**Hand-over after the visit: driverless pallet stacker**

The customer runs mid-size warehouses with narrow cross-aisles. They can't fill the night shift, and they want a machine that fetches a pallet, carries it and puts it into the rack with nobody on board. With their sister sites they would take 200 a year.

What it must do:
- Lift 1,000 kg, with the load centre 600 mm from the fork heel, through 3,000 mm. A full laden lift may take 30 s.
- Take their pallets: 1,000 x 1,200 mm to EN 13698-2, from the side with the open bottom. The openings are 100 mm high. They use no 800 mm pallets.
- Travel at 1.2 m/s or more empty and 1.0 m/s laden.
- Work an eight-hour shift at ten pallets an hour on one charge.

Where it works:
- Indoors on smooth, level concrete. Two doorways have short ramps of 5 %, which it must climb and hold on with a full load.
- The doors are 2,600 mm high. With its forks down it must pass under them.
- To turn in the cross-aisles it may be 1,800 mm long and 1,000 mm wide, bumpers included.
- The goods lift and the upper floor allow 850 kg for the empty machine.
- It charges itself at the docks they already own: 24 V, 100 A, two sprung contacts 490 mm apart and 45 mm above the floor, standing 60 mm proud of the dock.

People walk in the same aisles, so it has to satisfy ISO 3691-4. Their fitters want to reach the battery and the drive without a crane.

Price: we win this if one machine costs us no more than €18,000 to build.

## Design

**1. What the load does**
The rated load weighs 9,810 N. It hangs 600 mm ahead of the heel's radius, so the heel sees 9,810 x 0.6 = 5.9 kN m. The truck is estimated at 710 kg, or 1,710 kg laden. Rolling resistance at 2 % is 335 N, and a 5 % ramp adds 840 N.

**2. Legs under the load, no counterweight**
A counterbalanced truck has its front axle about 700 mm behind the load. At 850 kg its own centre of mass must then lie 1,000 x 700 / 850 = 820 mm behind that axle. Forks of 1,100 mm leave only 700 mm of the permitted length, so it can't balance. Two low legs run under the forks instead. Counted from the rear cover, the load rollers stand at 1,222 mm and the load at 1,134 mm, inside the wheelbase. With the load centred, each roller takes about 520 kg of its 700 kg.

The forks nest over the legs, with their top at 90 mm for the 100 mm openings. They are 680 mm over both.

**3. A two-stage mast with one cylinder**
A single stage with 3,000 mm of travel can't pass a 2,600 mm door. A third stage adds rails and rollers that nothing here needs. One moving mast rises 1,500 mm, and two leaf chains double that at the carriage.

Two cylinders beside the rails would clear a driver's view, but there is no driver. One central cylinder saves a cylinder and its plumbing, which serves the cost aim.
- Force: 2 x 1,095 kg of load and carriage plus 140 kg of mast is 22.9 kN. On a 50 mm bore that is 117 bar, and the relief valve opens at 160.
- Buckling: the 40 mm rod stands 1,608 mm free at full lift. Pinned at both ends it buckles at about 100 kN, against 31.4 kN at relief.
- Speed: 60 mm/s at the rod needs 7 l/min. At 130 bar that is 1.5 kW from a 2.2 kW motor.

**4. Rollers and rails**
The chains pull 750 mm behind the load. With the carriage's own weight the moment is 7.75 kN m. Carriage rollers 300 mm apart take 13 kN each with the load centred, and their static rating is 30 kN. At full lift the mast rollers stand 595 mm apart and take 6.5 kN each.

Each moving rail is two channels back to back, one track for the carriage and one for the fixed roller. Together their section modulus is about 75,000 mm³, so 3.9 kN m gives 52 MPa. The fixed channel of 120 x 45 x 12 sees about 57 MPa.

**5. Fork heels in unwelded plate**
A weld at the heel's corner would sit where the bending is worst. Each fork therefore stands on two L-shaped ribs of 19 mm S355 that carry the moment round a 30 mm radius. Four ribs, 60 mm deep there, see 5.9 kN m / (4 x 11,430 mm³) = 129 MPa. They pass the legs with 4.6 mm each side.

**6. An upright drive that swings in a shallow cabinet**
A horizontal motor with its brake would reach 333 mm from the steering axis, and would need that room in front and behind. The cabinet is 246 mm deep to the mast wall. Even with the 165 mm of length still allowed, that is too little. The motor stands on the steering axis, over a 4:1 spur stage and a 5:1 bevel stage.
- Traction: 4.8 N m x 20 x 0.92 = 88 N m, or 840 N at the 210 mm wheel. The ramp needs 1,175 N; the peak gives 1,676 N for a short time.
- Steering: scrubbing the 70 mm tyre at standstill needs about 6.5 kN x 0.8 x 17.5 mm = 91 N m. The motor and its gears give 1.27 N m x 35 x 5.5 x 0.86 = 210 N m.
- Wheel shaft: with the castors unloaded the wheel carries 6.5 kN. At the inner bearing's shoulder, 45.5 mm away, that is 111 MPa in rotating bending, so the shaft is 42CrMo4 with a radiused root.

Sprung castors steady the rear and leave the drive wheel its grip.

**7. Braking without lifting the legs**
All 10 N m of brake give 1,905 N. That holds the laden truck on the ramp, but it would stop the empty truck at 0.27 g. With the forks fully up, the legs are estimated to rise at 0.135 g. The brake therefore has two stages. A first stage of 4 N m would give the empty truck 0.11 g. Rolling resistance adds 0.02 g, which leaves almost no margin. The first stage is therefore 3 N m and the second 7. That makes 0.10 g with rolling resistance, a quarter below the limit, and has to be tested.

On the first stage the empty truck needs 1.1 m to stop from 1.5 m/s, or 2.2 m and 2.9 s down a ramp. At that speed the scanners' fields allow 2.2 m, plus the way run before the brake bites. On the ramp that leaves nothing for a weaker brake, so the fields must be lengthened or the speed there cut. The second stage waits for standstill or 3 s. Only when the truck is laden, with the forks at 520 mm or lower, do both fall in together.

**8. Seeing people**
Two scanners look out through a 45 mm slot above the base, and a third looks forward between the legs. It sees under the forks only when they are raised, so full speed is allowed only with the forks 380 to 520 mm up. Otherwise the truck creeps at 0.3 m/s. Stop buttons, a rear bumper, a tilt sensor and a safety controller complete the circuit.

**9. Leads that move**
- The steered motor's leads wrap on its hood and roll in a loop of 66 mm radius.
- The carriage cable runs over a pulley beside the chains, kept taut by a spring.
- The DN10 pressure hose is fixed, and bends at 130 mm.

**10. Making 200 a year**
- Frame, mast and forks: sawn bar and channel, cut plate and folded plate, welded. No tooling beyond fixtures.
- Drive plate: plasma-cut, with its pilots milled.
- Gear housing and gear case: milled from continuously cast iron bar, which avoids patterns.
- Gears: turned and hobbed. The spur wheel and both pinions are case-hardened; the steering gear is cut from heat-treated steel. The bevel set is bought.
- Covers: folded sheet. The cap is thermoformed ABS, because an injection mould of that size won't pay back.
- Bought: motors, brake, bearings, cylinder, power pack, chains, castors, load rollers, battery, sensors and controls.

**11. Assembly and service**
1. Weld and paint the chassis with its fixed mast; fit rollers, castors and scanners.
2. Build and oil-fill the drive module on the bench.
3. Lower the moving mast in from above, then fit the top rollers and the cylinder.
4. Bring the carriage in from below and even out the chains.
5. Fit power pack, battery, electrical panel and looms.
6. Slide the drive module in from behind on two ledges; pin and bolt it.
7. Fit skirt and covers.

For service the rear cover and skirt come off. The battery slides out rearward onto a lift table, and the drive rolls out on its own wheel.

**12. Check against the brief**
- 1,000 kg at 600 mm, 3,000 mm lift: met by calculation, with 130 of 160 bar and a nominal 129 MPa in ribs that yield at 345. Rib life is estimated at a million rated lifts, to be tested.
- Laden lift in 30 s: met, 25 s.
- Pallets: met, 90 mm forks in 100 mm openings. The 680 mm spread shuts out 800 mm pallets for good.
- Speed: met, 1.5 m/s empty and 1.2 m/s laden, only at travel height.
- Ramp: holding is met by calculation. Climbing is to be tested: at travel height the peak of 1,676 N covers the 1,175 N needed, but the continuous 840 N doesn't, nor does the halved torque allowed with the forks down. The ramps' length has to be asked for, and the heating of motor and drive worked out.
- Door height: met, 2,311 mm over the signal lamps. At travel height, needed on the doorway ramps, the mast reaches 2,310 + 430 / 2 = 2,525 mm.
- Length and width: met, 1,635 and 899 mm over the bumper.
- Mass: 710 kg is an estimate; to be weighed.
- Shift on one charge: to be tested. 180 Ah at 24 V, used to 80 %, allows 430 W on average. Ten full lifts an hour, 25 s each at 120 A, take 200 W of that; the customer's route lengths are needed to sum the rest.
- Docks: met. The contacts are 490 mm apart, 45 mm up, and lie 27 mm behind the bumper's face, within the dock's 60 mm.
- ISO 3691-4: to be assessed, with proof of the safety functions' performance levels, braking and stability.
- Battery and drive without a crane: met.
- €18,000: not costed; parts and work have to be priced before release. The single cylinder, plate weldments, bar-milled iron and thermoformed cap serve it.

Still open: fully raised, the truck is estimated to tip at about 6 degrees sideways laden and 8 degrees backward empty, so it lifts on level floor only. The ramps lean 2.9 degrees, so a tilt sensor on the electrical panel has the safety controller block lifting above 520 mm, and travel with the forks higher than that, once the floor leans by 1 degree. Backward, that lean counts as 0.02 g and a stop at 1 m/s² as 0.10 g, together 0.12 g against the 0.135 g at which the empty truck's legs rise. Sideways, a stop while the laden truck turns on the spot makes 0.04 g, or 0.06 g with the lean, against 0.105 g. These limits are estimates, so the trip angle has to be tested; if the truck tips sooner, it must travel with its forks lower. Ground clearance is 19 mm, of which a 5 % crest takes 1,067 x 0.05 / 4 = 13 mm. The wheel shaft's fatigue reserve is modest, about 1.5 by estimate; it needs a full calculation with the root's notch, and a thicker shaft if that falls short.

design.py (build123d, millimetres) builds the pieces and their assembly, and ends with product, the parts list, where each made piece names the folder of its shop programs. Its other words: bodies: what moves as one, the first standing still; joins: how the copies of a body hold; joints: a tree, each at 0 in the pose drawn; stops: copies that meet at the end of a range; couples: gears, screws, belts and cables; followers: pushed along until they touch; rolls: how it runs on the floor; springs: their two ends; cables: drawn only; order: each copy with the way it comes from, and how far; show: about six seconds of the product at work; along: threaded on before the wire is fixed; carries: the load of its use; yearly: how many are made in a year; spec: the ratings, loads, sizes and flows of such a product; drives: what moves each axis; tools: tool points with their payload; unit: two parts of one bought reducer or screw. Part 1 of 6:

FILE: design.py
"""Slim driverless pallet stacker: 1,000 kg at 600 mm, 3,000 mm lift. x runs from the rear cover to the fork tips."""
import math
from functools import cache

from build123d import *


# ---- Stock sheet and plate
T2, T3, T5, T6, T10, T13, T16, T19 = 1.9, 3.04, 4.76, 6.35, 9.53, 12.7, 15.88, 19.05
CLEAR = {3: 3.4, 4: 4.5, 5: 5.5, 6: 6.6, 8: 9, 10: 11, 12: 13.5}  # ISO 273 clearance holes
PITCH = {3: 0.5, 4: 0.7, 5: 0.8, 6: 1, 8: 1.25, 10: 1.5, 12: 1.75}
WELD_NUT_HOLE, POST_GROMMET = 8, 25
SINK_D, SINK = 14, 8.6  # counterbore for an M8 cap screw
SUNK_HEAD = 2.24  # ISO 10642, in thread diameters
EDGE_BREAK = 0.4  # on cut edges that a hand meets: tumbled, chamfered or brushed by hand; not drawn
SIDES = (-1, 1)
RING_TIGHT = 0.02  # N7 seat of a ball bearing's turning outer ring

# ---- Lift
STROKE = 1500  # of the inner mast; the forks travel twice as far
LIFT = 1240  # how far the inner mast stands raised
FORK_LOW = 90  # top of the lowered forks
FORK_Z = FORK_LOW + 2 * LIFT

# ---- Base and legs
BASE_REAR, BASE_HALF, BASE_TOP, SKIRT_Z, SKIRT_R = 10, 425, 100, 25, 40
SKIRT_X, SKIRT_Y, SKIRT_GAP, DECK_Z = BASE_REAR + T5, BASE_HALF - T5, 1, BASE_TOP - T10  # the skirt's inner faces, and its play round the deck
SKIRT_SCREW_X, SKIRT_SCREW_Y, SKIRT_SCREW_Z, SKIRT_LUG = 345, 312, 55, (30, 12, 60)
PEEP_X, PEEP_W, PEEP_H = 92, 70, 32  # arch in the skirt beside each castor
LEG_Y, LEG_W, LEG_H, LEG_Z, LEG_END, LEG_TIP = 250, 100, 50, 20, 1170, 1264
BUFFER_X, BUFFER_TAP = 1155, 18
FOOT_T, FOOT_H, FOOT_Z = 15, 70, 30  # plate between leg and rail
LOAD_X, LOAD_D, LOAD_W, AXLE_D = 1222, 80, 70, 20
SPACER_L, AXLE_PLAY = 4.5, 1.5  # the spacer beside a load roller, and the room under the axle's circlip; both allow for the welded cheeks

# ---- Fixed mast
OUTER_X, OUTER_DEEP, OUTER_WIDE, RAIL_WALL, MAST_TOP = 252, 120, 45, 12, 2300
OUTER_Y = LEG_Y + LEG_W / 2 + FOOT_T
OUTER_MID, OUTER_BACK = OUTER_X + OUTER_DEEP / 2, OUTER_Y + OUTER_WIDE
BASE_FRONT = OUTER_X + OUTER_DEEP + T10
BEAM_T, BEAM_H = 20, 100
BEAM_X = OUTER_X - BEAM_T
ANCHOR_BEAM_Z, TOP_BEAM_Z = 1930, MAST_TOP - BEAM_H
SHACKLE_D, SHACKLE_Y, SHACKLE_Z, CROWN_EYE_Y = 25, 250, 2260, 180  # hoisting points of the truck and of the inner mast
TOP_ROLLER_Z, BLOCK_W, BLOCK_H, BLOCK_SCREW = 2250, 95, 90, 28
POST_X, POST_Y, POST_WALL, POST_Z, POST_EXIT = 40, 60, 2, 1335, 1985  # cable post
POST_MID = BEAM_X - POST_X / 2
GUARD_Z, GUARD_TOP, GUARD_HALF, GUARD_EAR = 1345, ANCHOR_BEAM_Z + 6, OUTER_Y - 2, (150, 26)  # the ears begin so far from the middle, and rise so far
GUARD_SCREWS_Y, GUARD_SCREWS_Z = (-205, 205), (GUARD_Z + 15, GUARD_TOP + 11)

# ---- Inner mast, heights as lowered
INNER_X, INNER_DEEP, INNER_Y, INNER_WIDE, INNER_Z, INNER_TOP = 291, 105, 237, 37, 100, 2310
INNER_MID, INNER_BACK = INNER_X + INNER_DEEP / 2, INNER_Y + INNER_WIDE
TRACK_WALL, TRACK_WIDE, TRACK_START, CROWN_T = 8, 36, 110, 13
TRACK_DEEP = INNER_DEEP - 2 * (RAIL_WALL - TRACK_WALL)  # the same width inside; the step outside takes the fillet welds
INNER_L = INNER_TOP - CROWN_T - INNER_Z
TIE_Z, TIE_T, TIE_H, FOOT_ROLLER_Z = 385, 15, 70, 155
ROLLER_W, ROLLER_RING, ROLLER_BORE, SMALL_ROLLER, BIG_ROLLER = 24, 19, 30, 80.6, 95.6  # picked from graded sizes for 0.4 of play in the rails
PIN_D, PIN_L, PIN_COLLAR, BOSS_D, ROLLER_GAP = 35, 14, 2.5, 40, 31  # the gap runs from a pin's foot to the rail's web
BOSS_BEVEL, BOSS_BEVEL_ANGLE = 10, 60  # depth and opening of the weld's groove round the foot roller's boss
PAD_D, PAD_STEM, PAD_L, PAD_SHIM, PAD_PLAY = 28, 20, 10, 1, 0.3  # side-thrust pads in the pins' ends, shimmed to their play at assembly
TOP_PIN_Y, FOOT_PIN_Y, CHEEK_Y = INNER_BACK + TRACK_WALL + ROLLER_GAP, OUTER_BACK - RAIL_WALL - ROLLER_GAP, INNER_BACK - RAIL_WALL - ROLLER_GAP

# ---- Cylinder, sheaves and chains
RAM_X, RAM_BORE, RAM_ROD, RAM_TUBE, RAM_L, RAM_BASE, PISTON_L = 332, 50, 40, 60, 1740, 36, 50
RAM_FOOT, RAM_SCREW_Y, RAM_SPIGOT, PORT_Z, PORT_ANGLE = 12, 44, 24, 26, 236
BORE_TOP = RAM_BASE + PISTON_L + STROKE
PISTON_SEAL_Z, PISTON_SEAL_H, BREATHER_D = 10, 7, 4  # the seal stays under the breather at full stroke
SEAT_FRONT = RAM_X + RAM_TUBE / 2
SHAFT_D, SHAFT_SHOULDER, PULLEY_Y, PULLEY_W, MAST_CABLE = 30, 54, 100, 16, 6
YOKE_X, YOKE_Y, YOKE_Z, SHEAVE_Z, YOKE_SOCKET = 60, 64, 2170, 2220, 18
YOKE_SCREWS = [(YOKE_SOCKET / 2, RAM_SPIGOT), (SHEAVE_Z - YOKE_Z, SHAFT_D - 0.04)]  # set screws: height, and what each bears on
CHAIN_Y, CHAIN_R, CHAIN_H, SHEAVE_D, SHEAVE_W, SHEAVE_GAP = 70, 52, 12, 112, 34, 22  # LH0844 leaf chain, 12.7 pitch
SHELF_Z, SHELF_HALF, BACK_HALF, BACK_Z = 2020, 125, 80, 1950
ANCHOR_SCREWS = [(y, z) for y in (-40, 40) for z in (1968, 1998)]
ANCHOR_SHANK, ANCHOR_HEAD = 65, 32
KEEPER, KEEPER_Y = (50, 70, 16), 77  # 5 over the rims of sheaves and pulley
LIMIT_Y, LIMIT_Z, TRAVEL_Y, TRAVEL_Z = -120, 1945, -175, 600  # two switches see the mast tie: at full lift, and with the forks 380 to 520 up
REEL_X, REEL_Y, REEL_D, REEL_SCREWS, WIRE_OFF, WIRE_OUT = 329, 145, 66, [(-27, -33), (27, -33)], (25, 30), 85
WIRE_X, WIRE_Y = REEL_X + WIRE_OFF[0], REEL_Y + WIRE_OFF[1]

# ---- Carriage and forks, heights above the forks' top; they take the open-bottom pallet 1000 x 1200 of EN 13698-2
FORK_W, FORK_H, FORK_R, FORK_TAPER, NOSE_X, NOSE_H, FORK_TIP, TIP_R, TIP_H = 180, 60, 10, 1000, 1420, 44, 1610, 36, 25
NOSE_DIP = 5  # degrees by which the nose falls toward its tip
TIE_HOLE, TIE_HOLE_D = (830, -36), 8  # in the forks' sides
FLANGE_X = 630  # the seam where the forks' sides begin; behind it the ribs are the sides
HEEL_X, HEEL_DEEP, HEEL_Z, HEEL_H, HEEL_WALL, HEEL_R = 424, 80, -15, 140, 8, 12
FORK_X, HEEL_MID, HEEL_TOP = HEEL_X + HEEL_DEEP, HEEL_Z + HEEL_H / 2, HEEL_Z + HEEL_H
RIB_IN, RIB_END, RIB_HEEL_R, RIB_VENT = FORK_W / 2 - T6 - FORK_R - T19, 1150, 30, 30  # two L-shaped ribs in each fork stand where its bends begin
HEEL_HALF = LEG_Y - RIB_IN - T19
CHEEK_X, CHEEK_FRONT, BROW_Z, BROW_H, BROW_DEEP, BROW_WALL = 304, 468, 220, 180, 36, 6  # the brow's flanges end 8 ahead of the camera's slide bar
CARRIAGE_ROLLERS = (70, 370)
LUG_L, LUG_W, LUG_T, LUG_IN, LUG_Z = 54, 70, 20, 25, HEEL_TOP - HEEL_R
WIRE_LUG, WIRE_LUG_Z = (30, 50, 10), 390
SPRING_Y, SPRING_D, SPRING_WIRE, SPRING_L, GRIP_L, GRIP_TAIL = 95, 16, 1.6, 120, 60, 55  # take-up of the mast cable
JUNCTION = (50, 240, 90)  # sensor box on the carriage
CAMERA_Z, CAMERA_RISE, SHOE_L, SHOE_HALF, SHOE_H = -228, 170, 52, 55, 36
CAMERA_REST = FORK_LOW + CAMERA_Z + CAMERA_RISE
LEAD_Y, LEAD_Z, GROMMET_HOLE, COIL_D, COIL_Z = -34, 17, 12, 18, (380, 100)  # the camera's lead and its coiled length
SLIDE_W, SLIDE_T, GUIDE_W, GUIDE_T, GUIDE_Z, GUIDE_H = 40, 10, 72, 20, -15, 100
GUIDE_SCREWS = [(y, GUIDE_Z + z) for y in (-28, 28) for z in (20, 80)]
SLIDE_X = HEEL_X - 0.3 - SLIDE_T
EYE_X, EYE_PITCH = 1565, 24  # fork-tip sensors
PALLET_Y, PALLET_Z, PALLET_X, PALLET_L, PALLET_WINDOW = 140, 25, 485, 70, 14  # two sensors in the heel beam range the edge of the pallet's deck, standing (10 to 54) or carried (0 to 44)

# ---- Steered drive unit
STEER_X, WHEEL_D, WHEEL_W = 155, 210, 70
WHEEL_Z = WHEEL_D / 2
SPUR_M, PINION_TEETH, SPUR_TEETH, BEVEL_RATIO = 1.5, 18, 72, 5
STEER_M, STEER_TEETH, STEER_PINION_TEETH, PLANET_RATIO = 2.5, 110, 20, 35
BACKLASH = 0.08  # in modules, on each gear
BEVEL_Y = SPUR_M * (PINION_TEETH + SPUR_TEETH) / 2
STEER_MOTOR_Y = STEER_M * (STEER_TEETH + STEER_PINION_TEETH) / 2
HOUSING_Y0, HOUSING_Y1, HOUSING_R, HOUSING_NECK, HOUSING_TOP = 38, 98, 72, 50, 216
CHAMBER_D, CHAMBER_Y, COVER_PCD, COVER_T, COVER_BOSS, COVER_END, END_CAP = 118, 67, 131, 8, 74, 125, (62, 8)
TAPERS = {  # bore, outside, width in all, of the cone, of the cup; the cup's raceway at its back and front; the cone's at both ends; rollers
    32006: (30, 55, 17, 17, 13, (44.1, 51.5), (34.2, 39.2), 19),
    30204: (20, 47, 15.25, 14, 12, (36.4, 42), (25.8, 28.9), 14),
}
TAPER_D, TAPER_OD, TAPER_T = TAPERS[32006][:3]
BEVEL_D, BEVEL_OD, BEVEL_T, BEVEL_CONE, BEVEL_CUP = TAPERS[30204][:5]
CUP_Y0, CUP_Y1, SHOULDER_D, SEAL_LAND, SEAL_D = 62.5, 96, 47, 40, 62  # both pairs of taper bearings stand back to back; these are the wheel's cups' backs
CUP_SEAT, COVER_SPIGOT = TAPER_OD - 0.04, CHAMBER_D - 0.12  # the cups are pressed in, P7; the cover slides in
SHIM = 0.5  # rings picked at assembly to set the bearings' preload, the pinion's mounting distance and the backlash
BEVEL_SEAT_Z, BEVEL_WELL_D, BEVEL_WELL_Z, UPPER_BEARING_Z = 166, 43, 140, 208  # the lower cone's back, and the upper cup's
LOWER_BEARING_Z = BEVEL_SEAT_Z + BEVEL_T
LOWER_SHOULDER, UPPER_SHOULDER = LOWER_BEARING_Z - BEVEL_CUP, UPPER_BEARING_Z + BEVEL_CUP + SHIM
SHAFT_NUTS = {20: (1, 32, 6), 25: (1.5, 38, 7)}  # DIN 981 KM4 and KM5: pitch, outside, height
NEEDLE_D, NEEDLE_OD, NEEDLE_L, NEEDLE_SEAT, NEEDLE_DEEP = 12, 16, 10, 15.98, 12  # HK1210 under the motor pinion, seat N6
CROWN_R, CROWN_FACE = 56.25, 18  # spiral bevel set, module 2.5, 9 and 45 teeth
CROWN_HUB, CROWN_LAND, CROWN_LAND_L = 54, 36, 5  # the hub's ends have the abutment diameter of a 32006 cone's small face, and clear its cage
CONE_CORNER, HUB_CORNER = 1, 2  # at the mouths of the cones' bores (ISO 355) and of the drive wheel's; the wheel shaft's shoulders have these root radii
HUB_D, HUB_Y0, HUB_Y1, END_WASHER = 25, -27, 25, 6
OIL_DRAIN, OIL_FILLER, OIL_VENT, OIL_WAY, OIL_TAP = (0, -46), (-12, 244.5), (12, 251), 50, 12  # the drain is in the cover; oil stands to the filler's lower edge, 6 up the spur teeth
OIL_PORTS = [(OIL_FILLER, 10), (OIL_VENT, 8)]  # fine threads of pitch 1
CASE_FLOOR, CASE_TOP, SPUR_Z, SPUR_W, POCKET_R, CASE_NOSE_R, CASE_RIM = 232, 259, 234, 16, 57.5, 20, 12
HOUSING_SCREWS = [(x, y) for x in (-38, 38) for y in (49, 87)]
CASE_SCREWS = [(s * x, y) for s in SIDES for x, y in ((62, -47), (68, 38), (50, 110))]
CASE_DOWELS, HOUSING_DOWEL = [(-70, 0), (76, 0)], (38, BEVEL_Y)
DOWEL_SLOT_L, DOWEL_SLOT_W, DOWEL_SLOT_H, DOWEL_RELIEF = 8, 6.03, 10, 10  # in the steering gear, in line with both dowels; it is opened out above them
GEAR_T, GEAR_LAND, SLEW_LAND_D = 20, 2, 136
SLEW_D, SLEW_OD, SLEW_B, SLEW_PITCH, SLEW_PCI, SLEW_PCO, SLEW_N = 90, 210, 25, 147.5, 112, 187, 12
SLEW_Z = CASE_TOP + GEAR_T + GEAR_LAND
SLEW_RECESS, SLEW_PILOT, DRIVE_HOLE, SEAT_H, SEAT_D = 3, SLEW_OD + 0.15, 150, 24, 146
DRIVE_Z = SLEW_Z + SLEW_B - SLEW_RECESS
DRIVE_TOP, MOTOR_Z = DRIVE_Z + T19, SLEW_Z + SLEW_B + SEAT_H
MOTOR_SIZE, MOTOR_L, MOTOR_PILOT, MOTOR_PCD, MOTOR_SHAFT, MOTOR_SHAFT_L = 110, 165, 95, 130, 19, 55  # 110 mm servo flange
SLEEVE_D, SLEEVE_Z, SLEEVE_TOP, INPUT_SEAL_D = 35, 269, 315, 52
PLANET_SIZE, PLANET_L, PLANET_PILOT, PLANET_PCD, PLANET_SHAFT, PLANET_SHAFT_L = 90, 115, 70, 100, 22, 42  # 90 mm planetary flange
PLANET_SHOULDER, PLANET_COLLAR, PLANET_TAP, STEER_KEY, STEER_WASHER = 20, 30, 19, 32, 4  # its bearing nose reaches through the drive plate, and its shaft through the pinion's teeth
STEER_MOTOR_SIZE, STEER_MOTOR_L, STEER_HUB_D = 60, 100, 40
BRAKE_D, BRAKE_L, BRAKE_PCD, BRAKE_DISC, BRAKE_HUB, HOOD_H, RELEASE_R = 103, 42.8, 90, 79, 30, 70, 46
WRAP_R, TERMINAL_BOX = 60, (5, 38, -72)  # the motor's leads leave their box along the hood, and wrap on it
ZERO_R = 120
STOP_PIN, STOP_PIN_L, STOP_PIN_AT, STOP_PIN_SWING = 10, 40, 45, 100  # the pins meet at 95 degrees, before the motor's cables wind up

# ---- Chassis inside the cabinet
WALL_X, ARCH_HALF, FRAME_X, FRAME_Y = OUTER_X - T6, 150, 25, 195
FRAME_OUT, LEDGE_W, LEDGE_H, DRIVE_NOSE, DRIVE_PLAY = FRAME_Y + T10, 35, 25, 118, 2
LEDGE_BACK = 4  # from the frame plate's inner face: a land for the fillet, and room for the steering gearbox's nose to pass
LEDGE_Y, DRIVE_SCREWS_X, DRIVE_PIN_X = FRAME_Y + LEDGE_BACK + LEDGE_W / 2, (55, 220), 85
CASTOR_X, CASTOR_Y, CASTOR_D, CASTOR_W, CASTOR_H, CASTOR_OFF, CASTOR_WAY = 152, 305, 100, 32, 190, 38, 166
CASTOR_PLATE, CASTOR_HOLES, MOUNT_Z = (100, 85, 5), (80, 60), CASTOR_H + T6  # the shim between them comes out when the drive tyre has worn 6
CASTOR_TRAVEL, SPRING_POT, CASTOR_BUSH, CASTOR_PISTON, CASTOR_SPRING = 10, 48, 30, 6, (6.3, 40, 56)  # wire, outside, length at ride height
SPRING_SEAT = CASTOR_H + CASTOR_TRAVEL + CASTOR_PISTON
SCANNER_X, SCANNER_Y, SCANNER, SCANNER_H, SCANNER_D, SCANNER_TOP, SCANNER_PITCH = 58, 370, 80, 45, 60, 95, 64  # each scans 67 from its base
FRONT_SCANNER, SCANNER_PLUG = (381, 100), (SCANNER / 2 + 12, 22)
RISER_X, RISER_Y, BUMPER_LEAD_Y, STAND_HOLE, STAND_HOLE_D, GLAND_Y, GLANDS_Z = 58, 245, 268, (172, 54), 20, 245, (240, 360)  # cable ways
RIBBON_Z, RIBBON_PITCH, RIBBON, LOOP_R, LOOP_Y, CLAMP_Y = 548, 10, (8, 8, 8, 7, 5), 66, 207, 140  # the traction motor's leads, from the top down
CLAMP_X, CLAMP_SCREWS = STEER_X - WRAP_R + 2 * LOOP_R, [(CLAMP_Y, RIBBON_Z + 14), (CLAMP_Y, RIBBON_Z - 54)]
PACK_X, PACK_Y, PACK_Z, PACK_HOLES = 165, -310, 560, (164, 90)
TANK, TANK_Y, TANK_NECK, TANK_WALL = (152, 160, 258), -10, 22, 3  # 3.9 l lie between filler and strainer; the full stroke takes 2.95
TRAY_X, TRAY_Y, TRAY_HALF, TRAY_Z, TRAY_DROP, TRAY_R = 40, 100, 300, 655, 76, 5
TRAY_SCREWS = [(y, z) for y in (-240, 0, 180) for z in (-42, -63)]
BATTERY_X, BATTERY, BATTERY_HOLES = 145, (180, 540, 270), (130, 570)
PANEL_Z, PANEL_H, PANEL_HALF, PANEL_GAP = 965, 330, 385, 15
PANEL_X = WALL_X - PANEL_GAP - T6
PANEL_POSTS = [(y, PANEL_Z + z) for y in (-370, 0, 370) for z in (10, PANEL_H - 10)]
POWER_ROW, LOGIC_ROW = 1060, 1208
GEAR_ON_PANEL = {  # y, z, width, height, depth, plugs in each of its two rows
    "Isolator": (335, POWER_ROW, 60, 110, 45, 1),
    "Precharge relay": (291, POWER_ROW, 22, 110, 35, 1),
    "Main fuse": (255, POWER_ROW, 44, 110, 35, 2),
    "Contactor": (180, POWER_ROW, 66, 110, 70, 2),
    "Fuse block": (85, POWER_ROW, 96, 110, 35, 4),
    "Traction drive": (-45, POWER_ROW, 140, 110, 55, 6),
    "Steering drive": (-175, POWER_ROW, 90, 110, 40, 3),
    "Pump controller": (-305, POWER_ROW, 140, 110, 60, 4),
    "Converter": (310, LOGIC_ROW, 110, 90, 40, 4),
    "Safety controller": (158, LOGIC_ROW, 180, 100, 60, 9),
    "Computer": (-50, LOGIC_ROW, 220, 110, 55, 7),
    "Supply buffer": (-187, LOGIC_ROW - 16, 44, 90, 40, 2),
    "Tilt sensor": (-366, LOGIC_ROW, 32, 90, 25, 1),
}
BOARD_Y, BOARD, BOARD_HOLES, BOARD_GAP, PCB_T = -280, (130, 90), (120, 80), 10, 1.6
BOARD_SOCKETS = {"supply": (-45, -30), "bus": (-15, -30), "valve supply": (20, -30), "valve": (40, -30), "far strip": (-40, 30), "green lamp": (-10, 31), "white lamp": (10, 31), "near strip": (40, 30)}
LAMP_PIN_PITCH = 3.96  # JST VH
KNOB_D = 48  # of the isolator, flush in the rear cover

# ---- Bumper and charging contacts
BUMPER_T, BUMPER_H, BUMPER_Z, BUMPER_WRAP = 35, 30, BASE_TOP - 16, 60  # it runs so many degrees round each corner
BUMPER_HALF = BASE_HALF - SKIRT_R - T5 + (SKIRT_R + T5 + BUMPER_T) * math.sin(math.radians(BUMPER_WRAP))
HARD_T, INSULATOR_T = 8, 4  # its rail and the contacts stand no further from the skirt, which leaves it 27 to give
CONTACT_Z, CONTACT_SCREW_Y, CONTACT_STUD, BUMPER_SCREWS = 45, 180, 17, (-360, -120, 120, 360)

# ---- Covers
CAB_HALF, CAB_FRONT, CAB_TOP, SIDE_X, SIDE_R = 415, 365, 1400, 172, 3
SCAN_SLOT = 45  # between base and covers; the rear scanners' windows, 42 high, stand wholly in it and are wiped through it
COVER_DEEP, COVER_Z, COVER_H, COVER_R, COVER_FOOT_R, COVER_HEAD_R = 210, BASE_TOP + SCAN_SLOT, 1050, 25, 40, 10
COVER_LIP, COVER_LIP_HALF, COVER_BEND_R = 18, 380, 2
HANGER_X, HANGER_Z, HANGER_SLOT = 190, 1080, 9.5  # the cover's two studs slide into the side plates
GRIP_Y, GRIP_Z, GRIP = 250, 900, (100, 30, 24)  # its pocket handles
COVER_SCREW_X, COVER_SCREWS_Z = 192, (180, 660, 1150)
VENT, VENT_Z, VENT_PITCH = (70, 6), 1110, (90, 16)
CAP_Z, CAP_HALF = COVER_Z + COVER_H + 1, CAB_HALF + T2
CAP_KNEE, CAP_RIDGE, CAP_EDGE_R, CAP_WALL = 1250, 165, 12, 2.5
CAP_DRAFT = 3
CAP_SLOPE = math.atan2(CAB_TOP - CAP_KNEE, CAP_RIDGE)
CAP_SCREW_X, CAP_SCREWS_Y = BEAM_X + BEAM_T / 2, (-270, -90, 90, 270)
CAB_BEAM_Z = CAB_TOP - CAP_WALL - BEAM_H
LAMP_X, LAMP_Z, LENS_T, LENS_R, LENS_HOLE = 84, 1228, 9, 4, (2.3, 7)
LENSES = {"white": (0, 136, 26, 100), "red": (27, 90, 16, 68)}  # rise, length, height, screw pitch
LAMP_LEDS = [(x, 0) for x in (-36, -18, 0, 18, 36)] + [(x, LENSES["red"][0]) for x in (-18, 0, 18)]
LAMP_SCREWS = [(s * pitch / 2, rise) for rise, _, _, pitch in LENSES.values() for s in SIDES]
LAMP_BOARD, LAMP_BOARD_UP, LAMP_GAP, LAMP_SOCKET = (112, 52), 10, 3, (0, 13)
DISPLAY, DISPLAY_HOLES = (200, 130, 36), (170, 100)
CONSOLE, CONSOLE_WALL = (756, 184), CAP_WALL + T2  # backing plate under the slope
STOP_CUP, STOP_SUNK, STOP_DEEP = 50, 23, 62  # the stop buttons sit in cups and stand 9 above the rim
STOP_U, KEY_U, SPEAKER_U, AERIAL_U, AERIAL_V, AERIAL_TOP = 285, 185, -185, 355, 35, 1440
BUTTON_D, BUTTON_HOLE = 22, 22.5  # IEC 60947 panel hole
HEAD_X, HEAD_HALF, HEAD_Z, HEAD_H, HEAD_EAR = 155, 115, 2135, 160, 26
HEAD_SCREWS = [(s * (HEAD_HALF + 16), z) for s in SIDES for z in (2220, 2275)]
BEACONS = [(182, -75), (208, 75)]
LIDAR_X, LIDAR_D, LIDAR_H, LIDAR_PITCH, WINDOW_Z, WINDOW_H = 193, 62, 70, 40, 2240, 30

# ---- Turned profiles: (diameter, position along the axis[, chamfer])
CLIPS = {20: (19, 1.2, 1.3, 4, 2.6, 3.6), 25: (23.9, 1.2, 1.3, 4.4, 3, 4.2), 30: (28.6, 1.5, 1.6, 5, 3.5, 4.2)}  # DIN 471: groove diameter, ring, groove width, lug, back, gap
PIN_SEAT = PIN_COLLAR + ROLLER_RING
PIN_END, PIN_FIT = PIN_SEAT + 4, ROLLER_BORE - 0.01
PIN_HEAD = [(BOSS_D, PIN_COLLAR), (PIN_FIT, PIN_COLLAR), (PIN_FIT, PIN_END, 0.8)]
PIN_PROFILE = [(PIN_D - 0.05, -PIN_L, 1), (PIN_D - 0.05, 0), (BOSS_D, 0), *PIN_HEAD]
BOSS_FOOT = INNER_BACK - FOOT_PIN_Y
BOSS_BEVEL_END = BOSS_FOOT + BOSS_BEVEL * math.tan(math.radians(BOSS_BEVEL_ANGLE))
BOSS_PROFILE = [(BOSS_D - 2 * BOSS_BEVEL, BOSS_FOOT), (BOSS_D, BOSS_BEVEL_END), *PIN_HEAD]
PAD_PROFILE = [(PAD_STEM + 0.08, -PAD_L, 0.8), (PAD_STEM + 0.08, 0), (PAD_D, 0), (PAD_D, ROLLER_GAP - PIN_END - PAD_SHIM - PAD_PLAY, 1)]
PAD_SOCKET = [(PAD_STEM, PIN_END - PAD_L), (PAD_STEM, PIN_END, 0.5)]
AXLE_GROOVE = LEG_W + AXLE_PLAY
AXLE_PROFILE = [(28, -3, 0.8), (28, 0), (AXLE_D - 0.02, 0), (AXLE_D - 0.02, AXLE_GROOVE + 4, 1)]
SPACER_PROFILE, SPACER_BORE = [(27, 0, 0.3), (27, SPACER_L, 0.3)], [(20.2, 0, 0.3), (20.2, SPACER_L, 0.3)]
SHEAVE_END, SHEAVE_SEAT = CHAIN_Y + 16, 24.99
SHAFT_PROFILE = [(SHEAVE_SEAT, -SHEAVE_END - 3.5, 0.5), (SHEAVE_SEAT, -SHAFT_SHOULDER), (SHAFT_D - 0.04, -SHAFT_SHOULDER, 0.5), (SHAFT_D - 0.04, SHAFT_SHOULDER, 0.5),
                 (SHEAVE_SEAT, SHAFT_SHOULDER), (SHEAVE_SEAT, PULLEY_Y + PULLEY_W / 2 + 3.5, 0.5)]
SHAFT_GROOVES = (-SHEAVE_END - 1.3, SHEAVE_END, PULLEY_Y + PULLEY_W / 2 + 0.2)
SHEAVE_PROFILE = [(SHEAVE_D, -SHEAVE_W / 2, 1), (SHEAVE_D, SHEAVE_W / 2, 1)]
SHEAVE_RING = 52 - RING_TIGHT
SHEAVE_BORE = [(SHEAVE_RING, -SHEAVE_W / 2, 0.8), (SHEAVE_RING, -1), (46, -1), (46, 1), (SHEAVE_RING, 1), (SHEAVE_RING, SHEAVE_W / 2, 0.8)]
SHEAVE_TREAD = 2 * CHAIN_R - CHAIN_H
PULLEY_HUB = SHEAVE_END + 1.5 - PULLEY_Y
PULLEY_PROFILE = [(40, PULLEY_HUB, 0.5), (40, -PULLEY_W / 2), (SHEAVE_D, -PULLEY_W / 2, 0.8), (SHEAVE_D, PULLEY_W / 2, 0.8)]
PULLEY_BORE = [(25.2, PULLEY_HUB, 0.5), (25.2, PULLEY_W / 2, 0.5)]
PULLEY_TREAD, PULLEY_GAP = 2 * CHAIN_R - MAST_CABLE, 7
CONE_Y0, CONE_Y1, TAPER_SEAT = CUP_Y0 - TAPER_T, CUP_Y1 + TAPER_T, TAPER_D + 0.02
CROWN_BORE = TAPER_SEAT - 0.04  # ground on ground: the fit alone carries 270 N m, and the key backs it
WHEEL_THREAD, WHEEL_RELIEF, WHEEL_SHAFT_END = 25, (22.7, CONE_Y1 - 3, 2.5), CONE_Y1 + 8
WHEEL_SHAFT_PROFILE = [(HUB_D - 0.02, HUB_Y0 + 2, 1), (HUB_D - 0.02, HUB_Y1), (SEAL_LAND, HUB_Y1, 0.8), (SEAL_LAND, CONE_Y0, 0.8), (TAPER_SEAT, CONE_Y0), (TAPER_SEAT, WHEEL_RELIEF[1], 0.8),
                       (WHEEL_THREAD, WHEEL_RELIEF[1]), (WHEEL_THREAD, WHEEL_SHAFT_END, 1)]
WHEEL_SHAFT_ROOTS = {HUB_Y1: HUB_CORNER, CONE_Y0: CONE_CORNER}
WHEEL_KEYS = [(0, 40, HUB_D), (81, 25, TAPER_D)]  # DIN 6885 8 x 7: middle, length, shaft
COVER_PROFILE = [(COVER_SPIGOT, HOUSING_Y1 - 5.5, 0.8), (COVER_SPIGOT, HOUSING_Y1), (2 * HOUSING_R, HOUSING_Y1, 0.5), (2 * HOUSING_R, HOUSING_Y1 + COVER_T, 1), (COVER_BOSS, HOUSING_Y1 + COVER_T), (COVER_BOSS, COVER_END, 2)]
COVER_BORE = [(SHOULDER_D, HOUSING_Y1 - 5.5), (SHOULDER_D, CUP_Y1), (CUP_SEAT, CUP_Y1), (CUP_SEAT, COVER_END - END_CAP[1], 0.8), (END_CAP[0], COVER_END - END_CAP[1]), (END_CAP[0], COVER_END, 0.8)]
COVER_GROOVE = (CHAMBER_D - 3.2, HOUSING_Y1 - 3.6, 2.65)  # for a 2 mm O-ring
CUP_SLEEVE_L, BEVEL_SLEEVE_L = UPPER_BEARING_Z - LOWER_BEARING_Z, UPPER_BEARING_Z + BEVEL_T - BEVEL_SEAT_Z - 2 * BEVEL_CONE - SHIM
BEVEL_SLEEVE_PROFILE, BEVEL_SLEEVE_BORE = [(27, 0, 0.3), (27, BEVEL_SLEEVE_L, 0.3)], [(20.2, 0, 0.3), (20.2, BEVEL_SLEEVE_L, 0.3)]
CUP_SLEEVE_PROFILE, CUP_SLEEVE_BORE = [(BEVEL_OD - 0.1, 0, 0.3), (BEVEL_OD - 0.1, CUP_SLEEVE_L, 0.3)], [(39, 0, 0.3), (39, CUP_SLEEVE_L, 0.3)]
SPUR_HUB = UPPER_BEARING_Z + BEVEL_T - SPUR_Z
SPUR_TIP, PINION_TIP = SPUR_M * (SPUR_TEETH + 2), SPUR_M * (PINION_TEETH + 2)
SPUR_PROFILE, SPUR_BORE = [(34, SPUR_HUB, 0.5), (34, 0), (SPUR_TIP, 0), (SPUR_TIP, SPUR_W)], [(20, SPUR_HUB, 0.5), (20, SPUR_W, 0.5)]
PINION_NOSE, PINION_NECK = NEEDLE_D - 0.01, 22
PINION_PROFILE = [(PINION_NOSE, CASE_FLOOR - NEEDLE_DEEP + 0.5 - SPUR_Z, 0.8), (PINION_NOSE, 0), (PINION_TIP, 0), (PINION_TIP, SPUR_W),
                  (PINION_NECK, SPUR_W), (PINION_NECK, SLEEVE_Z - SPUR_Z), (SLEEVE_D, SLEEVE_Z - SPUR_Z, 1.5), (SLEEVE_D, SLEEVE_TOP - SPUR_Z, 0.8)]
SOCKET_DEEP, SET_SCREW_DOWN = 41, 14
STEER_TIP, STEER_PINION_TIP = STEER_M * (STEER_TEETH + 2), STEER_M * (STEER_PINION_TEETH + 2)
GEAR_PROFILE = [(STEER_TIP, 0), (STEER_TIP, GEAR_T), (SLEW_LAND_D, GEAR_T), (SLEW_LAND_D, GEAR_T + GEAR_LAND), (SLEW_D - 0.04, GEAR_T + GEAR_LAND), (SLEW_D - 0.04, GEAR_T + GEAR_LAND + 4, 0.8)]
SEAL_FLOOR = 16
GEAR_BORE = [(42, 0, 0.5), (42, SEAL_FLOOR), (INPUT_SEAL_D, SEAL_FLOOR), (INPUT_SEAL_D, GEAR_T + GEAR_LAND + 4, 0.8)]
STEER_PINION_L = PLANET_SHAFT_L + 1  # longer than its seat, so that the end screw clamps it
STEER_PINION_PROFILE = [(STEER_PINION_TIP, 0), (STEER_PINION_TIP, GEAR_T + 1), (STEER_HUB_D, GEAR_T + 1), (STEER_HUB_D, STEER_PINION_L, 1)]
STEER_PINION_BORE = [(PLANET_SHAFT, 0, 0.5), (PLANET_SHAFT, STEER_PINION_L, 0.5)]
SEAT_PROFILE = [(SLEW_D - 0.04, -4, 0.8), (SLEW_D - 0.04, 0), (SLEW_LAND_D, 0), (SLEW_LAND_D, 3), (SEAT_D, 3, 0.5), (SEAT_D, SEAT_H, 1)]
SEAT_BORE = [(70, -4, 0.5), (70, SEAT_H - 6), (MOTOR_PILOT, SEAT_H - 6), (MOTOR_PILOT, SEAT_H, 0.5)]

UP = (Align.CENTER, Align.CENTER, Align.MIN)
DOWN = (Align.CENTER, Align.CENTER, Align.MAX)


# ================================================================ Sketches and features that many pieces share
def ring_of(diameter, count, start=0):
    return [(diameter / 2 * math.cos(a), diameter / 2 * math.sin(a)) for a in (math.radians(start + 360 * k / count) for k in range(count))]


def corners_of(length, width, x=0, y=0):
    return [(x + a * length / 2, y + b * width / 2) for a in SIDES for b in SIDES]


def both_ways(half):
    """A whole outline from its half on +x."""
    return [*half, *[(-p[0], *p[1:]) for p in reversed(half)]]


def outline(points, plane=Plane.XY):
    """A sketch through corners (x, y) or (x, y, radius)."""
    if sum(a[0] * b[1] - b[0] * a[1] for a, b in zip(points, points[1:] + points[:1])) < 0:
        points = points[::-1]
    with BuildSketch() as flat:
        Polygon(*[p[:2] for p in points], align=None)
        for p in points:
            if len(p) > 2:
                fillet(flat.vertices().sort_by_distance((*p[:2], 0))[0], p[2])
    return plane * flat.sketch


def bent(path, t, r, plane=Plane.XY):
    """The section of a sheet that lies to the left of path, with inside radius r at each bend."""
    ways = [(Vector(b) - Vector(a)).normalized() for a, b in zip(path, path[1:])]
    near, far = [], []
    for p, a, b in zip(path, [ways[0], *ways], [*ways, ways[-1]]):
        q = Vector(p) + Vector(-a.Y - b.Y, a.X + b.X) * (t / (1 + a.dot(b)))
        turn = a.cross(b).Z
        radii = [(), ()] if abs(turn) < 1e-6 else [(r + t,), (r,)] if turn > 0 else [(r,), (r + t,)]
        near.append((*p, *radii[0]))
        far.append((q.X, q.Y, *radii[1]))
    return outline(near + far[::-1], plane)


def chamfered(profile, inside=False):
    """(radius, z) along a turned profile, with its chamfers cut."""
    points = [Vector(p[0] / 2, p[1]) for p in profile]
    out = Vector(1 if inside else -1, 0)
    cut = []
    for p, here, before, after in zip(profile, points, [points[0] + out, *points], [*points[1:], points[-1] + out]):
        cut += [here + (n - here).normalized() * p[2] for n in (before, after)] if len(p) > 2 else [here]
    return [(round(p.X, 4), round(p.Y, 4)) for p in cut]


def half_section(profile, bore=None):
    outer = chamfered(profile)
    inner = chamfered(bore, True) if bore else [(0, outer[0][1])]
    if inner[-1][1] < outer[-1][1]:
        inner += [(0, inner[-1][1])] * bool(bore) + [(0, outer[-1][1])]
    return outline(outer + inner[::-1], Plane.XZ)


def groove(root, z, width, top=400):
    revolve(outline([(root / 2, z), (top / 2, z), (top / 2, z + width), (root / 2, z + width)], Plane.XZ), Axis.Z, mode=Mode.SUBTRACT)


def holes(points, d, plane=Plane.XY, depth=None):
    """Through holes square to a plane, or blind ones of that depth under it."""
    with Locations(*[plane.location * Pos(*p) for p in points]):
        if depth:
            Cylinder(d / 2, depth, align=DOWN, mode=Mode.SUBTRACT)
        else:
            Hole(d / 2)


def lead_in(points, d, plane=Plane.XY):
    """A chamfer of 0.5 on the mouths of bores that go down from a plane."""
    with Locations(*[plane.location * Pos(*p) for p in points]):
        Cone(d / 2 - 0.5, d / 2 + 0.5, 1, align=DOWN, mode=Mode.SUBTRACT)


def underside(z=0):
    return Plane((0, 0, z), (1, 0, 0), (0, 0, -1))


def drilled(points, d, depth, plane=Plane.XY, core=None):
    """Blind holes that end in the drill's point; a tapped one is drilled four pitches deeper, at its core size."""
    r, deep = (core or d) / 2, depth + (4 * (d - core) if core else 0)
    step = [(d / 2, -depth), (r, -depth)] if core else []
    drill = Solid.revolve(outline([(0, 0), (d / 2, 0), *step, (r, -deep), (0, -deep - r * math.tan(math.radians(31)))], Plane.XZ).face(), 360, Axis.Z)
    with Locations(*[plane.location * Pos(*p) for p in points]):
        add(drill, mode=Mode.SUBTRACT)


def tapped(points, d, depth, plane=Plane.XY):
    drilled(points, d, depth, plane, round(d - PITCH[d] + 0.01, 1))


def block(x0, x1, y0, y1, z0, z1, mode=Mode.ADD):
    with Locations((x0, y0, z0)):
        Box(x1 - x0, y1 - y0, z1 - z0, align=Align.MIN, mode=mode)


def barrel(d, z0, z1, at=(0, 0), mode=Mode.ADD):
    with Locations((*at, z0)):
        Cylinder(d / 2, z1 - z0, align=UP, mode=mode)


def key_seat(z, length, shaft, width, deep):
    """DIN 6885 form A seat, on the +x side of a shaft along z."""
    with BuildSketch(Plane.YZ.offset(shaft / 2 - deep)) as seat:
        with Locations((0, z)):
            SlotOverall(length, width, rotation=90)
    extrude(seat.sketch, deep + 1, mode=Mode.SUBTRACT)


def cut_teeth(module, count, width):
    """Involute spur teeth, 20 degrees; the first one lies on +x."""
    pitch = module * count / 2
    base, root, tip = pitch * math.cos(math.radians(20)), pitch - 1.25 * module, pitch + module
    involute = lambda r: math.tan(a := math.acos(min(base / r, 1))) - a
    half = lambda r: (math.pi / 2 + BACKLASH) * module / (2 * pitch) - involute(pitch) + involute(r)
    at = lambda r, side: (r * math.cos(half(r)), side * r * math.sin(half(r)))
    start, rim = max(base, root), tip + module / 10
    with BuildSketch() as gap:
        with BuildLine():
            for side in SIDES:
                ThreePointArc(at(start, side), at((start + rim) / 2, side), at(rim, side))
            Polyline(*[at(r, -1) for r in sorted({start, root}, reverse=True)], *[at(r, 1) for r in sorted({start, root})])
            Polyline(at(rim, -1), (rim + module, 0), at(rim, 1))
        make_face()
    with PolarLocations(0, count, 180 / count):
        add(Solid.extrude(gap.sketch.face(), (0, 0, width)), mode=Mode.SUBTRACT)


def channel(deep, wide, wall):
    """Its back lies on y = 0, its flanges point to +y."""
    return outline(both_ways([(deep / 2, 0), (deep / 2, wide), (deep / 2 - wall, wide), (deep / 2 - wall, wall)]))


def place(origin, z, x=None):
    return Plane(origin, x or ((0, 1, 0) if abs(z[0]) > 0.99 else (1, 0, 0)), z).location


def cap_side(side):
    """The drafted side of the cap, at the middle of its light strip; y runs up."""
    lean = math.radians(CAP_DRAFT)
    return Plane((LAMP_X, side * (CAP_HALF - (LAMP_Z - CAP_Z) * math.tan(lean)), LAMP_Z), (-side, 0, 0), (0, side * math.cos(lean), math.sin(lean)))


SLOPE = Plane((CAP_RIDGE / 2, 0, (CAP_KNEE + CAB_TOP) / 2), (0, -1, 0), (-math.sin(CAP_SLOPE), 0, math.cos(CAP_SLOPE)))
CHEEK_SOLE = Plane((0, LEG_Z - LOAD_D / 2, T10 / 2), (1, 0, 0), (0, -1, 0))
SKIRT_SEATS = [*[Plane((BASE_REAR, s * SKIRT_SCREW_Y, SKIRT_SCREW_Z), (0, 1, 0), (-1, 0, 0)) for s in SIDES], *[Plane((SKIRT_SCREW_X, s * BASE_HALF, SKIRT_SCREW_Z), (s, 0, 0), (0, s, 0)) for s in SIDES]]
DRIVE_SCREWS, DRIVE_PINS = [(x - STEER_X, s * LEDGE_Y) for x in DRIVE_SCREWS_X for s in SIDES], [(DRIVE_PIN_X - STEER_X, s * LEDGE_Y) for s in SIDES]
STOP_BUTTONS = [(s * STOP_U, 0) for s in SIDES]
BUTTONS = [(KEY_U, -35), (KEY_U, 30), (SPEAKER_U, 0)]
AERIALS = [(s * AERIAL_U, AERIAL_V) for s in SIDES]
PACK_SCREWS = corners_of(*PACK_HOLES, PACK_Y, PACK_Z + 35)
GUARD_SCREWS = [(y, z) for z in GUARD_SCREWS_Z for y in GUARD_SCREWS_Y]
BULKHEAD_GLANDS = [(GLAND_Y, z) for z in GLANDS_Z]
BULKHEAD_TAPS = [*PACK_SCREWS, *PANEL_POSTS, *CLAMP_SCREWS, *[(TRAY_Y + y, TRAY_Z + z) for y, z in TRAY_SCREWS]]
HOSE_Y = -(RAM_X - OUTER_X + T6 / 2) * math.tan(math.radians(PORT_ANGLE))
STOP_PINS = [ring_of(2 * ZERO_R, 1, STOP_PIN_AT + k * STOP_PIN_SWING)[0] for k in (0, -1, 1)]  # one on the steering gear, two in the drive plate
STOP_HEAD = 16  # the carriage rollers stop on the heads of M10 screws
STOPS_Z = [FORK_LOW + CARRIAGE_ROLLERS[0] - (SMALL_ROLLER + STOP_HEAD) / 2, FORK_LOW + STROKE + CARRIAGE_ROLLERS[1] + (SMALL_ROLLER + STOP_HEAD) / 2]
PALLET_HOLES = [(PALLET_Z - HEEL_MID, s * PALLET_Y) for s in SIDES]
SLIDE_STOP_Z = GUIDE_Z + GUIDE_H + 5
SHOE_SCREWS = [(y, CAMERA_Z + 22) for y in (-11, 11)]
JUNCTION_SCREWS = [(HEEL_X + 22, s * (JUNCTION[1] / 2 + 10)) for s in SIDES]
BOARD_POSTS = corners_of(*BOARD_HOLES, BOARD_Y, LOGIC_ROW)


def unit_screws(name):
    y, z, w, h, _, _ = GEAR_ON_PANEL[name]
    return corners_of(w - 14, h + 14, y, z) if w > 100 else [(y, z + s * (h / 2 + 7)) for s in SIDES]


# ================================================================ Chassis
def make_leg():
    with BuildPart() as leg:
        Box(LEG_END - OUTER_X, LEG_W, LEG_H, align=(Align.MIN, Align.CENTER, Align.MIN))
        tapped([(BUFFER_X - OUTER_X, 0)], 6, BUFFER_TAP, Plane.XY.offset(LEG_H))
    return leg.part


def make_foot_plate():
    """Closes the rail's foot; it is welded all round to the leg, and to both flanges inside and out"""
    with BuildPart() as plate:
        Box(BASE_FRONT - OUTER_X, FOOT_T, FOOT_H, align=(Align.MIN, Align.CENTER, Align.MIN))
    return plate.part


def make_leg_cheek():
    """About the roller's axle; the nose rises like a skid."""
    back, nose, low, top = LEG_END - LOAD_X, LEG_TIP - LOAD_X, LEG_Z - LOAD_D / 2, LOAD_D / 2 - 1
    with BuildPart() as cheek:
        extrude(outline([(back, low), (22, low, 20), (nose, 2, 14), (nose, top, 22), (0, top, 20), (back + 24, low + LEG_H, 12), (back, low + LEG_H)]), T10)
        holes([(0, 0)], AXLE_D + 0.2)
        holes([(0, 0)], 5, CHEEK_SOLE, -low)  # for the axle's set screw
    return cheek.part


def make_load_axle():
    with BuildPart() as axle:
        revolve(half_section(AXLE_PROFILE), Axis.Z)
        groove(CLIPS[20][0], AXLE_GROOVE, CLIPS[20][2])
    return axle.part


def make_roller_spacer():
    with BuildPart() as spacer:
        revolve(half_section(SPACER_PROFILE, SPACER_BORE), Axis.Z)
    return spacer.part


def make_skirt():
    """It comes off rearward, for the drive module. Its tongue keeps fingers from the drive wheel, and the blue cover rests on it."""
    rear = Plane.YZ.offset(SKIRT_X)
    with BuildPart() as skirt:
        extrude(bent([(BASE_FRONT, BASE_HALF), (BASE_REAR, BASE_HALF), (BASE_REAR, -BASE_HALF), (BASE_FRONT, -BASE_HALF)], T5, SKIRT_R, Plane.XY.offset(SKIRT_Z)), BASE_TOP - SKIRT_Z)
        block(BASE_REAR, SKIRT_X, -FRAME_OUT, FRAME_OUT, BASE_TOP, COVER_Z)
        with BuildSketch(Plane.XZ):
            with Locations((PEEP_X, SKIRT_Z)):
                RectangleRounded(PEEP_W, 2 * PEEP_H, 15)
        extrude(amount=BASE_HALF, both=True, mode=Mode.SUBTRACT)
        holes([(s * RISER_Y, CONTACT_Z) for s in SIDES], 18, rear, T5)  # charging studs
        holes([(BUMPER_LEAD_Y, BUMPER_Z)], 8, rear, T5)
        holes([(y, BUMPER_Z) for y in BUMPER_SCREWS], CLEAR[5], rear, T5)
        holes(skirt_taps(), 5, rear, T5)
        with Locations(*[seat.location for seat in SKIRT_SEATS]):
            CounterSinkHole(CLEAR[6] / 2, SUNK_HEAD * 6 / 2, T5, 90)
    return skirt.part

def skirt_taps():
    return [(s * CONTACT_SCREW_Y, CONTACT_Z) for s in SIDES]


def make_skirt_lug():
    """About its screw; it hangs from the deck"""
    wide, thick, high = SKIRT_LUG
    with BuildPart() as lug:
        block(-wide / 2, wide / 2, SKIRT_SCREW_Z - DECK_Z, SKIRT_SCREW_Z - DECK_Z + high, -thick, 0)
        holes([(0, 0)], 6)
    return lug.part


def make_deck():
    """One on each side; it backs the skirt, and is open round the castor and the scanner's head."""
    rear, edge, notch_x, notch_y = SKIRT_X + SKIRT_GAP, SKIRT_Y - SKIRT_GAP, SCANNER_X + SCANNER / 2 + 2, SCANNER_Y - SCANNER / 2
    with BuildPart() as deck:
        extrude(outline([(rear, FRAME_OUT), (WALL_X, FRAME_OUT), (WALL_X, OUTER_BACK), (BASE_FRONT, OUTER_BACK), (BASE_FRONT, edge), (notch_x, edge, 5), (notch_x, notch_y), (rear, notch_y)]), T10)
        holes([(CASTOR_X, CASTOR_Y)], CASTOR_WAY)
        holes([(RISER_X - 10, RISER_Y + 10)], 44)  # cable way
    return deck.part


def make_front_plate():
    """It begins clear of the weld between rail and foot plate."""
    inner, outer = OUTER_Y + RAIL_WALL, SKIRT_Y - SKIRT_GAP
    with BuildPart() as plate:
        extrude(outline([(inner, SKIRT_Z), (outer, SKIRT_Z), (outer, DECK_Z), (OUTER_BACK, DECK_Z), (OUTER_BACK, BASE_TOP), (inner, BASE_TOP)]), T10)
    return plate.part


def make_bulkhead():
    """The cabinet's front wall ties the legs and the rails together; beside the rails it ends above the scanners' slot"""
    wide, arch = CAB_HALF - T3, DRIVE_TOP + 3
    with BuildPart() as wall:
        extrude(outline(both_ways([(ARCH_HALF, arch), (ARCH_HALF, LEG_Z), (OUTER_BACK, LEG_Z), (OUTER_BACK, COVER_Z), (wide, COVER_Z), (wide, CAP_Z), (wide - 4, CAP_Z), (wide - 4, CAB_BEAM_Z)])), T6)
        with BuildSketch():
            with Locations((HOSE_Y, DRIVE_TOP + PORT_Z + 5)):
                SlotOverall(76, 34)
        extrude(amount=T6, mode=Mode.SUBTRACT)
        holes(BULKHEAD_TAPS, 6)
        holes([*BULKHEAD_GLANDS, (TRAVEL_Y, TRAVEL_Z)], 12)
    return wall.part


def make_frame_plate():
    """Carries a ledge and a castor mount; a jack goes under its lower edge"""
    with BuildPart() as plate:
        extrude(outline([(FRAME_X, SKIRT_Z, 20), (WALL_X, SKIRT_Z), (WALL_X, DRIVE_Z - LEDGE_H), (FRAME_X, DRIVE_Z - LEDGE_H)]), T10)
    return plate.part


def make_ledge():
    """The drive module slides in on these from behind, and is pinned and bolted to them"""
    with BuildPart() as ledge:
        block(FRAME_X, WALL_X, -LEDGE_W / 2, LEDGE_W / 2, -LEDGE_H, 0)
        holes([(x, 0) for x in DRIVE_SCREWS_X], 12)
        holes([(DRIVE_PIN_X, 0)], STOP_PIN)
    return ledge.part


def make_castor_mount():
    """A castor and a safety scanner hang under it"""
    rear, half = RISER_X + 16, SCANNER / 2
    with BuildPart() as plate:
        extrude(outline([(rear, FRAME_OUT), (WALL_X, FRAME_OUT), (WALL_X, SCANNER_Y + half), (SCANNER_X - half, SCANNER_Y + half, 10), (SCANNER_X - half, SCANNER_Y - half, 5), (rear, SCANNER_Y - half, 5)]), T10)
        holes(corners_of(*CASTOR_HOLES, CASTOR_X, CASTOR_Y), 8)
        holes([(CASTOR_X, CASTOR_Y)], SPRING_POT + 2)
        holes(scanner_screws(SCANNER_X, SCANNER_Y), 4)
    return plate.part


def make_castor_shim():
    with BuildPart() as shim:
        with BuildSketch():
            RectangleRounded(*CASTOR_PLATE[:2], 7.5)
        extrude(amount=MOUNT_Z - CASTOR_H)
        holes(corners_of(*CASTOR_HOLES), CLEAR[8])
        holes([(0, 0)], SPRING_POT + 2)
    return shim.part


def scanner_screws(x=0, y=0):
    return corners_of(SCANNER_PITCH, SCANNER_PITCH, x, y)


def make_ram_stand():
    """Takes the cylinder's thrust down into the legs, and screens the drive unit"""
    half = LEG_Y - LEG_W / 2
    with BuildPart() as stand:
        extrude(outline(both_ways([(half, LEG_Z), (half, BASE_TOP, 20), (ARCH_HALF + 6, DRIVE_Z)])), T16)
        holes([STAND_HOLE], STAND_HOLE_D)  # the front scanner's lead
    return stand.part


def make_ram_seat():
    """Lies on the ram stand and ties it to the bulkhead; it carries the cylinder and the height encoder"""
    with BuildPart() as seat:
        extrude(outline([(OUTER_X, -FRAME_Y), (SEAT_FRONT, -FRAME_Y, 8), (SEAT_FRONT, FRAME_Y, 8), (OUTER_X, FRAME_Y)]), T19)
        holes([(STEER_X, 0)], 2 * (DRIVE_NOSE + DRIVE_PLAY))
        holes([(RAM_X, 0)], RAM_SPIGOT + 0.5)
        holes([(RAM_X, s * RAM_SCREW_Y) for s in SIDES], 8)
        holes([(REEL_X + x, REEL_Y + y) for x, y in REEL_SCREWS], 5)
    return seat.part


def make_gear_guard():
    """Closes the gap between the bulkhead's arch and the ram stand"""
    with BuildPart() as guard:
        extrude(outline([(WALL_X, LEG_Z), (RAM_X - T16 / 2, LEG_Z), (RAM_X - T16 / 2, DRIVE_Z), (WALL_X, DRIVE_Z)]), T3)
    return guard.part


def make_camera_stop():
    """Its finger lifts the camera as the forks come down, and the front scanner stands on its heel"""
    rear, tip, front, side = RAM_X + T16 / 2, HEEL_X + 30, FRONT_SCANNER[0] + SCANNER / 2, FRONT_SCANNER[1] + SCANNER / 2
    with BuildPart() as stop:
        extrude(outline([(rear, -15), (tip, -15, 5), (tip, 15, 5), (front, 15, 8), (front, side, 8), (rear, side)]), T13)
        holes(scanner_screws(*FRONT_SCANNER), 4)
    return stop.part


def drive_plate_blank():
    """About the steering axis; its nose reaches through the bulkhead's arch"""
    rear, front, half = FRAME_X + 5 - STEER_X, WALL_X - DRIVE_PLAY - STEER_X, LEDGE_Y + LEDGE_W / 2
    with BuildPart() as plate:
        extrude(outline([(rear, -half, 10), (front, -half, 10), (front, half, 10), (rear, half, 10)]), T19)
        barrel(2 * DRIVE_NOSE, 0, T19)
    return plate.part


def make_drive_plate():
    """Machined by itself; wheel, gearbox and both motors are built on it as one module."""
    with BuildPart() as plate:
        add(drive_plate_blank())
        holes([(0, 0)], DRIVE_HOLE)
        barrel(SLEW_PILOT, 0, SLEW_RECESS, mode=Mode.SUBTRACT)  # pilot of the slewing bearing
        lead_in([(0, 0)], SLEW_PILOT, underside())
        holes([(0, STEER_MOTOR_Y)], PLANET_PILOT + 0.04)
        holes(ring_of(SLEW_PCO, SLEW_N), 8)
        holes([(x, STEER_MOTOR_Y + y) for x, y in ring_of(PLANET_PCD, 4, 45)], 6)
        holes(DRIVE_SCREWS, CLEAR[12])
        holes([(0, -ZERO_R)], 12)
        holes(STOP_PINS[1:] + DRIVE_PINS, STOP_PIN)
    return plate.part


def side_plate(side):
    """Black flank of the cabinet; its front flange closes against the rail and runs on up inside the cap."""
    edge, top = CAB_HALF - T3 - SIDE_R, CAB_TOP - CAP_WALL - 0.5
    with BuildPart() as plate:
        extrude(bent([(CAB_FRONT, OUTER_BACK), (CAB_FRONT, CAB_HALF), (SIDE_X, CAB_HALF)], T3, SIDE_R), COVER_H)
        extrude(outline([(OUTER_BACK, COVER_H), (edge, COVER_H), (edge - 7, top - COVER_Z, 10), (OUTER_BACK, top - COVER_Z)], Plane.YZ.offset(CAB_FRONT - T3)), T3)
        holes([(COVER_SCREW_X, z - COVER_Z) for z in COVER_SCREWS_Z], WELD_NUT_HOLE, Plane.XZ)
        with BuildSketch(Plane.XZ.offset(-CAB_HALF)):
            with Locations((SIDE_X, HANGER_Z - COVER_Z)):
                SlotCenterToCenter(2 * (HANGER_X + 1 - SIDE_X), HANGER_SLOT)
                Rectangle(2 * HANGER_SLOT, 2 * HANGER_SLOT, rotation=45)
        extrude(amount=T3, mode=Mode.SUBTRACT)
        if side < 0:
            mirror(about=Plane.XZ, mode=Mode.REPLACE)
    return plate.part
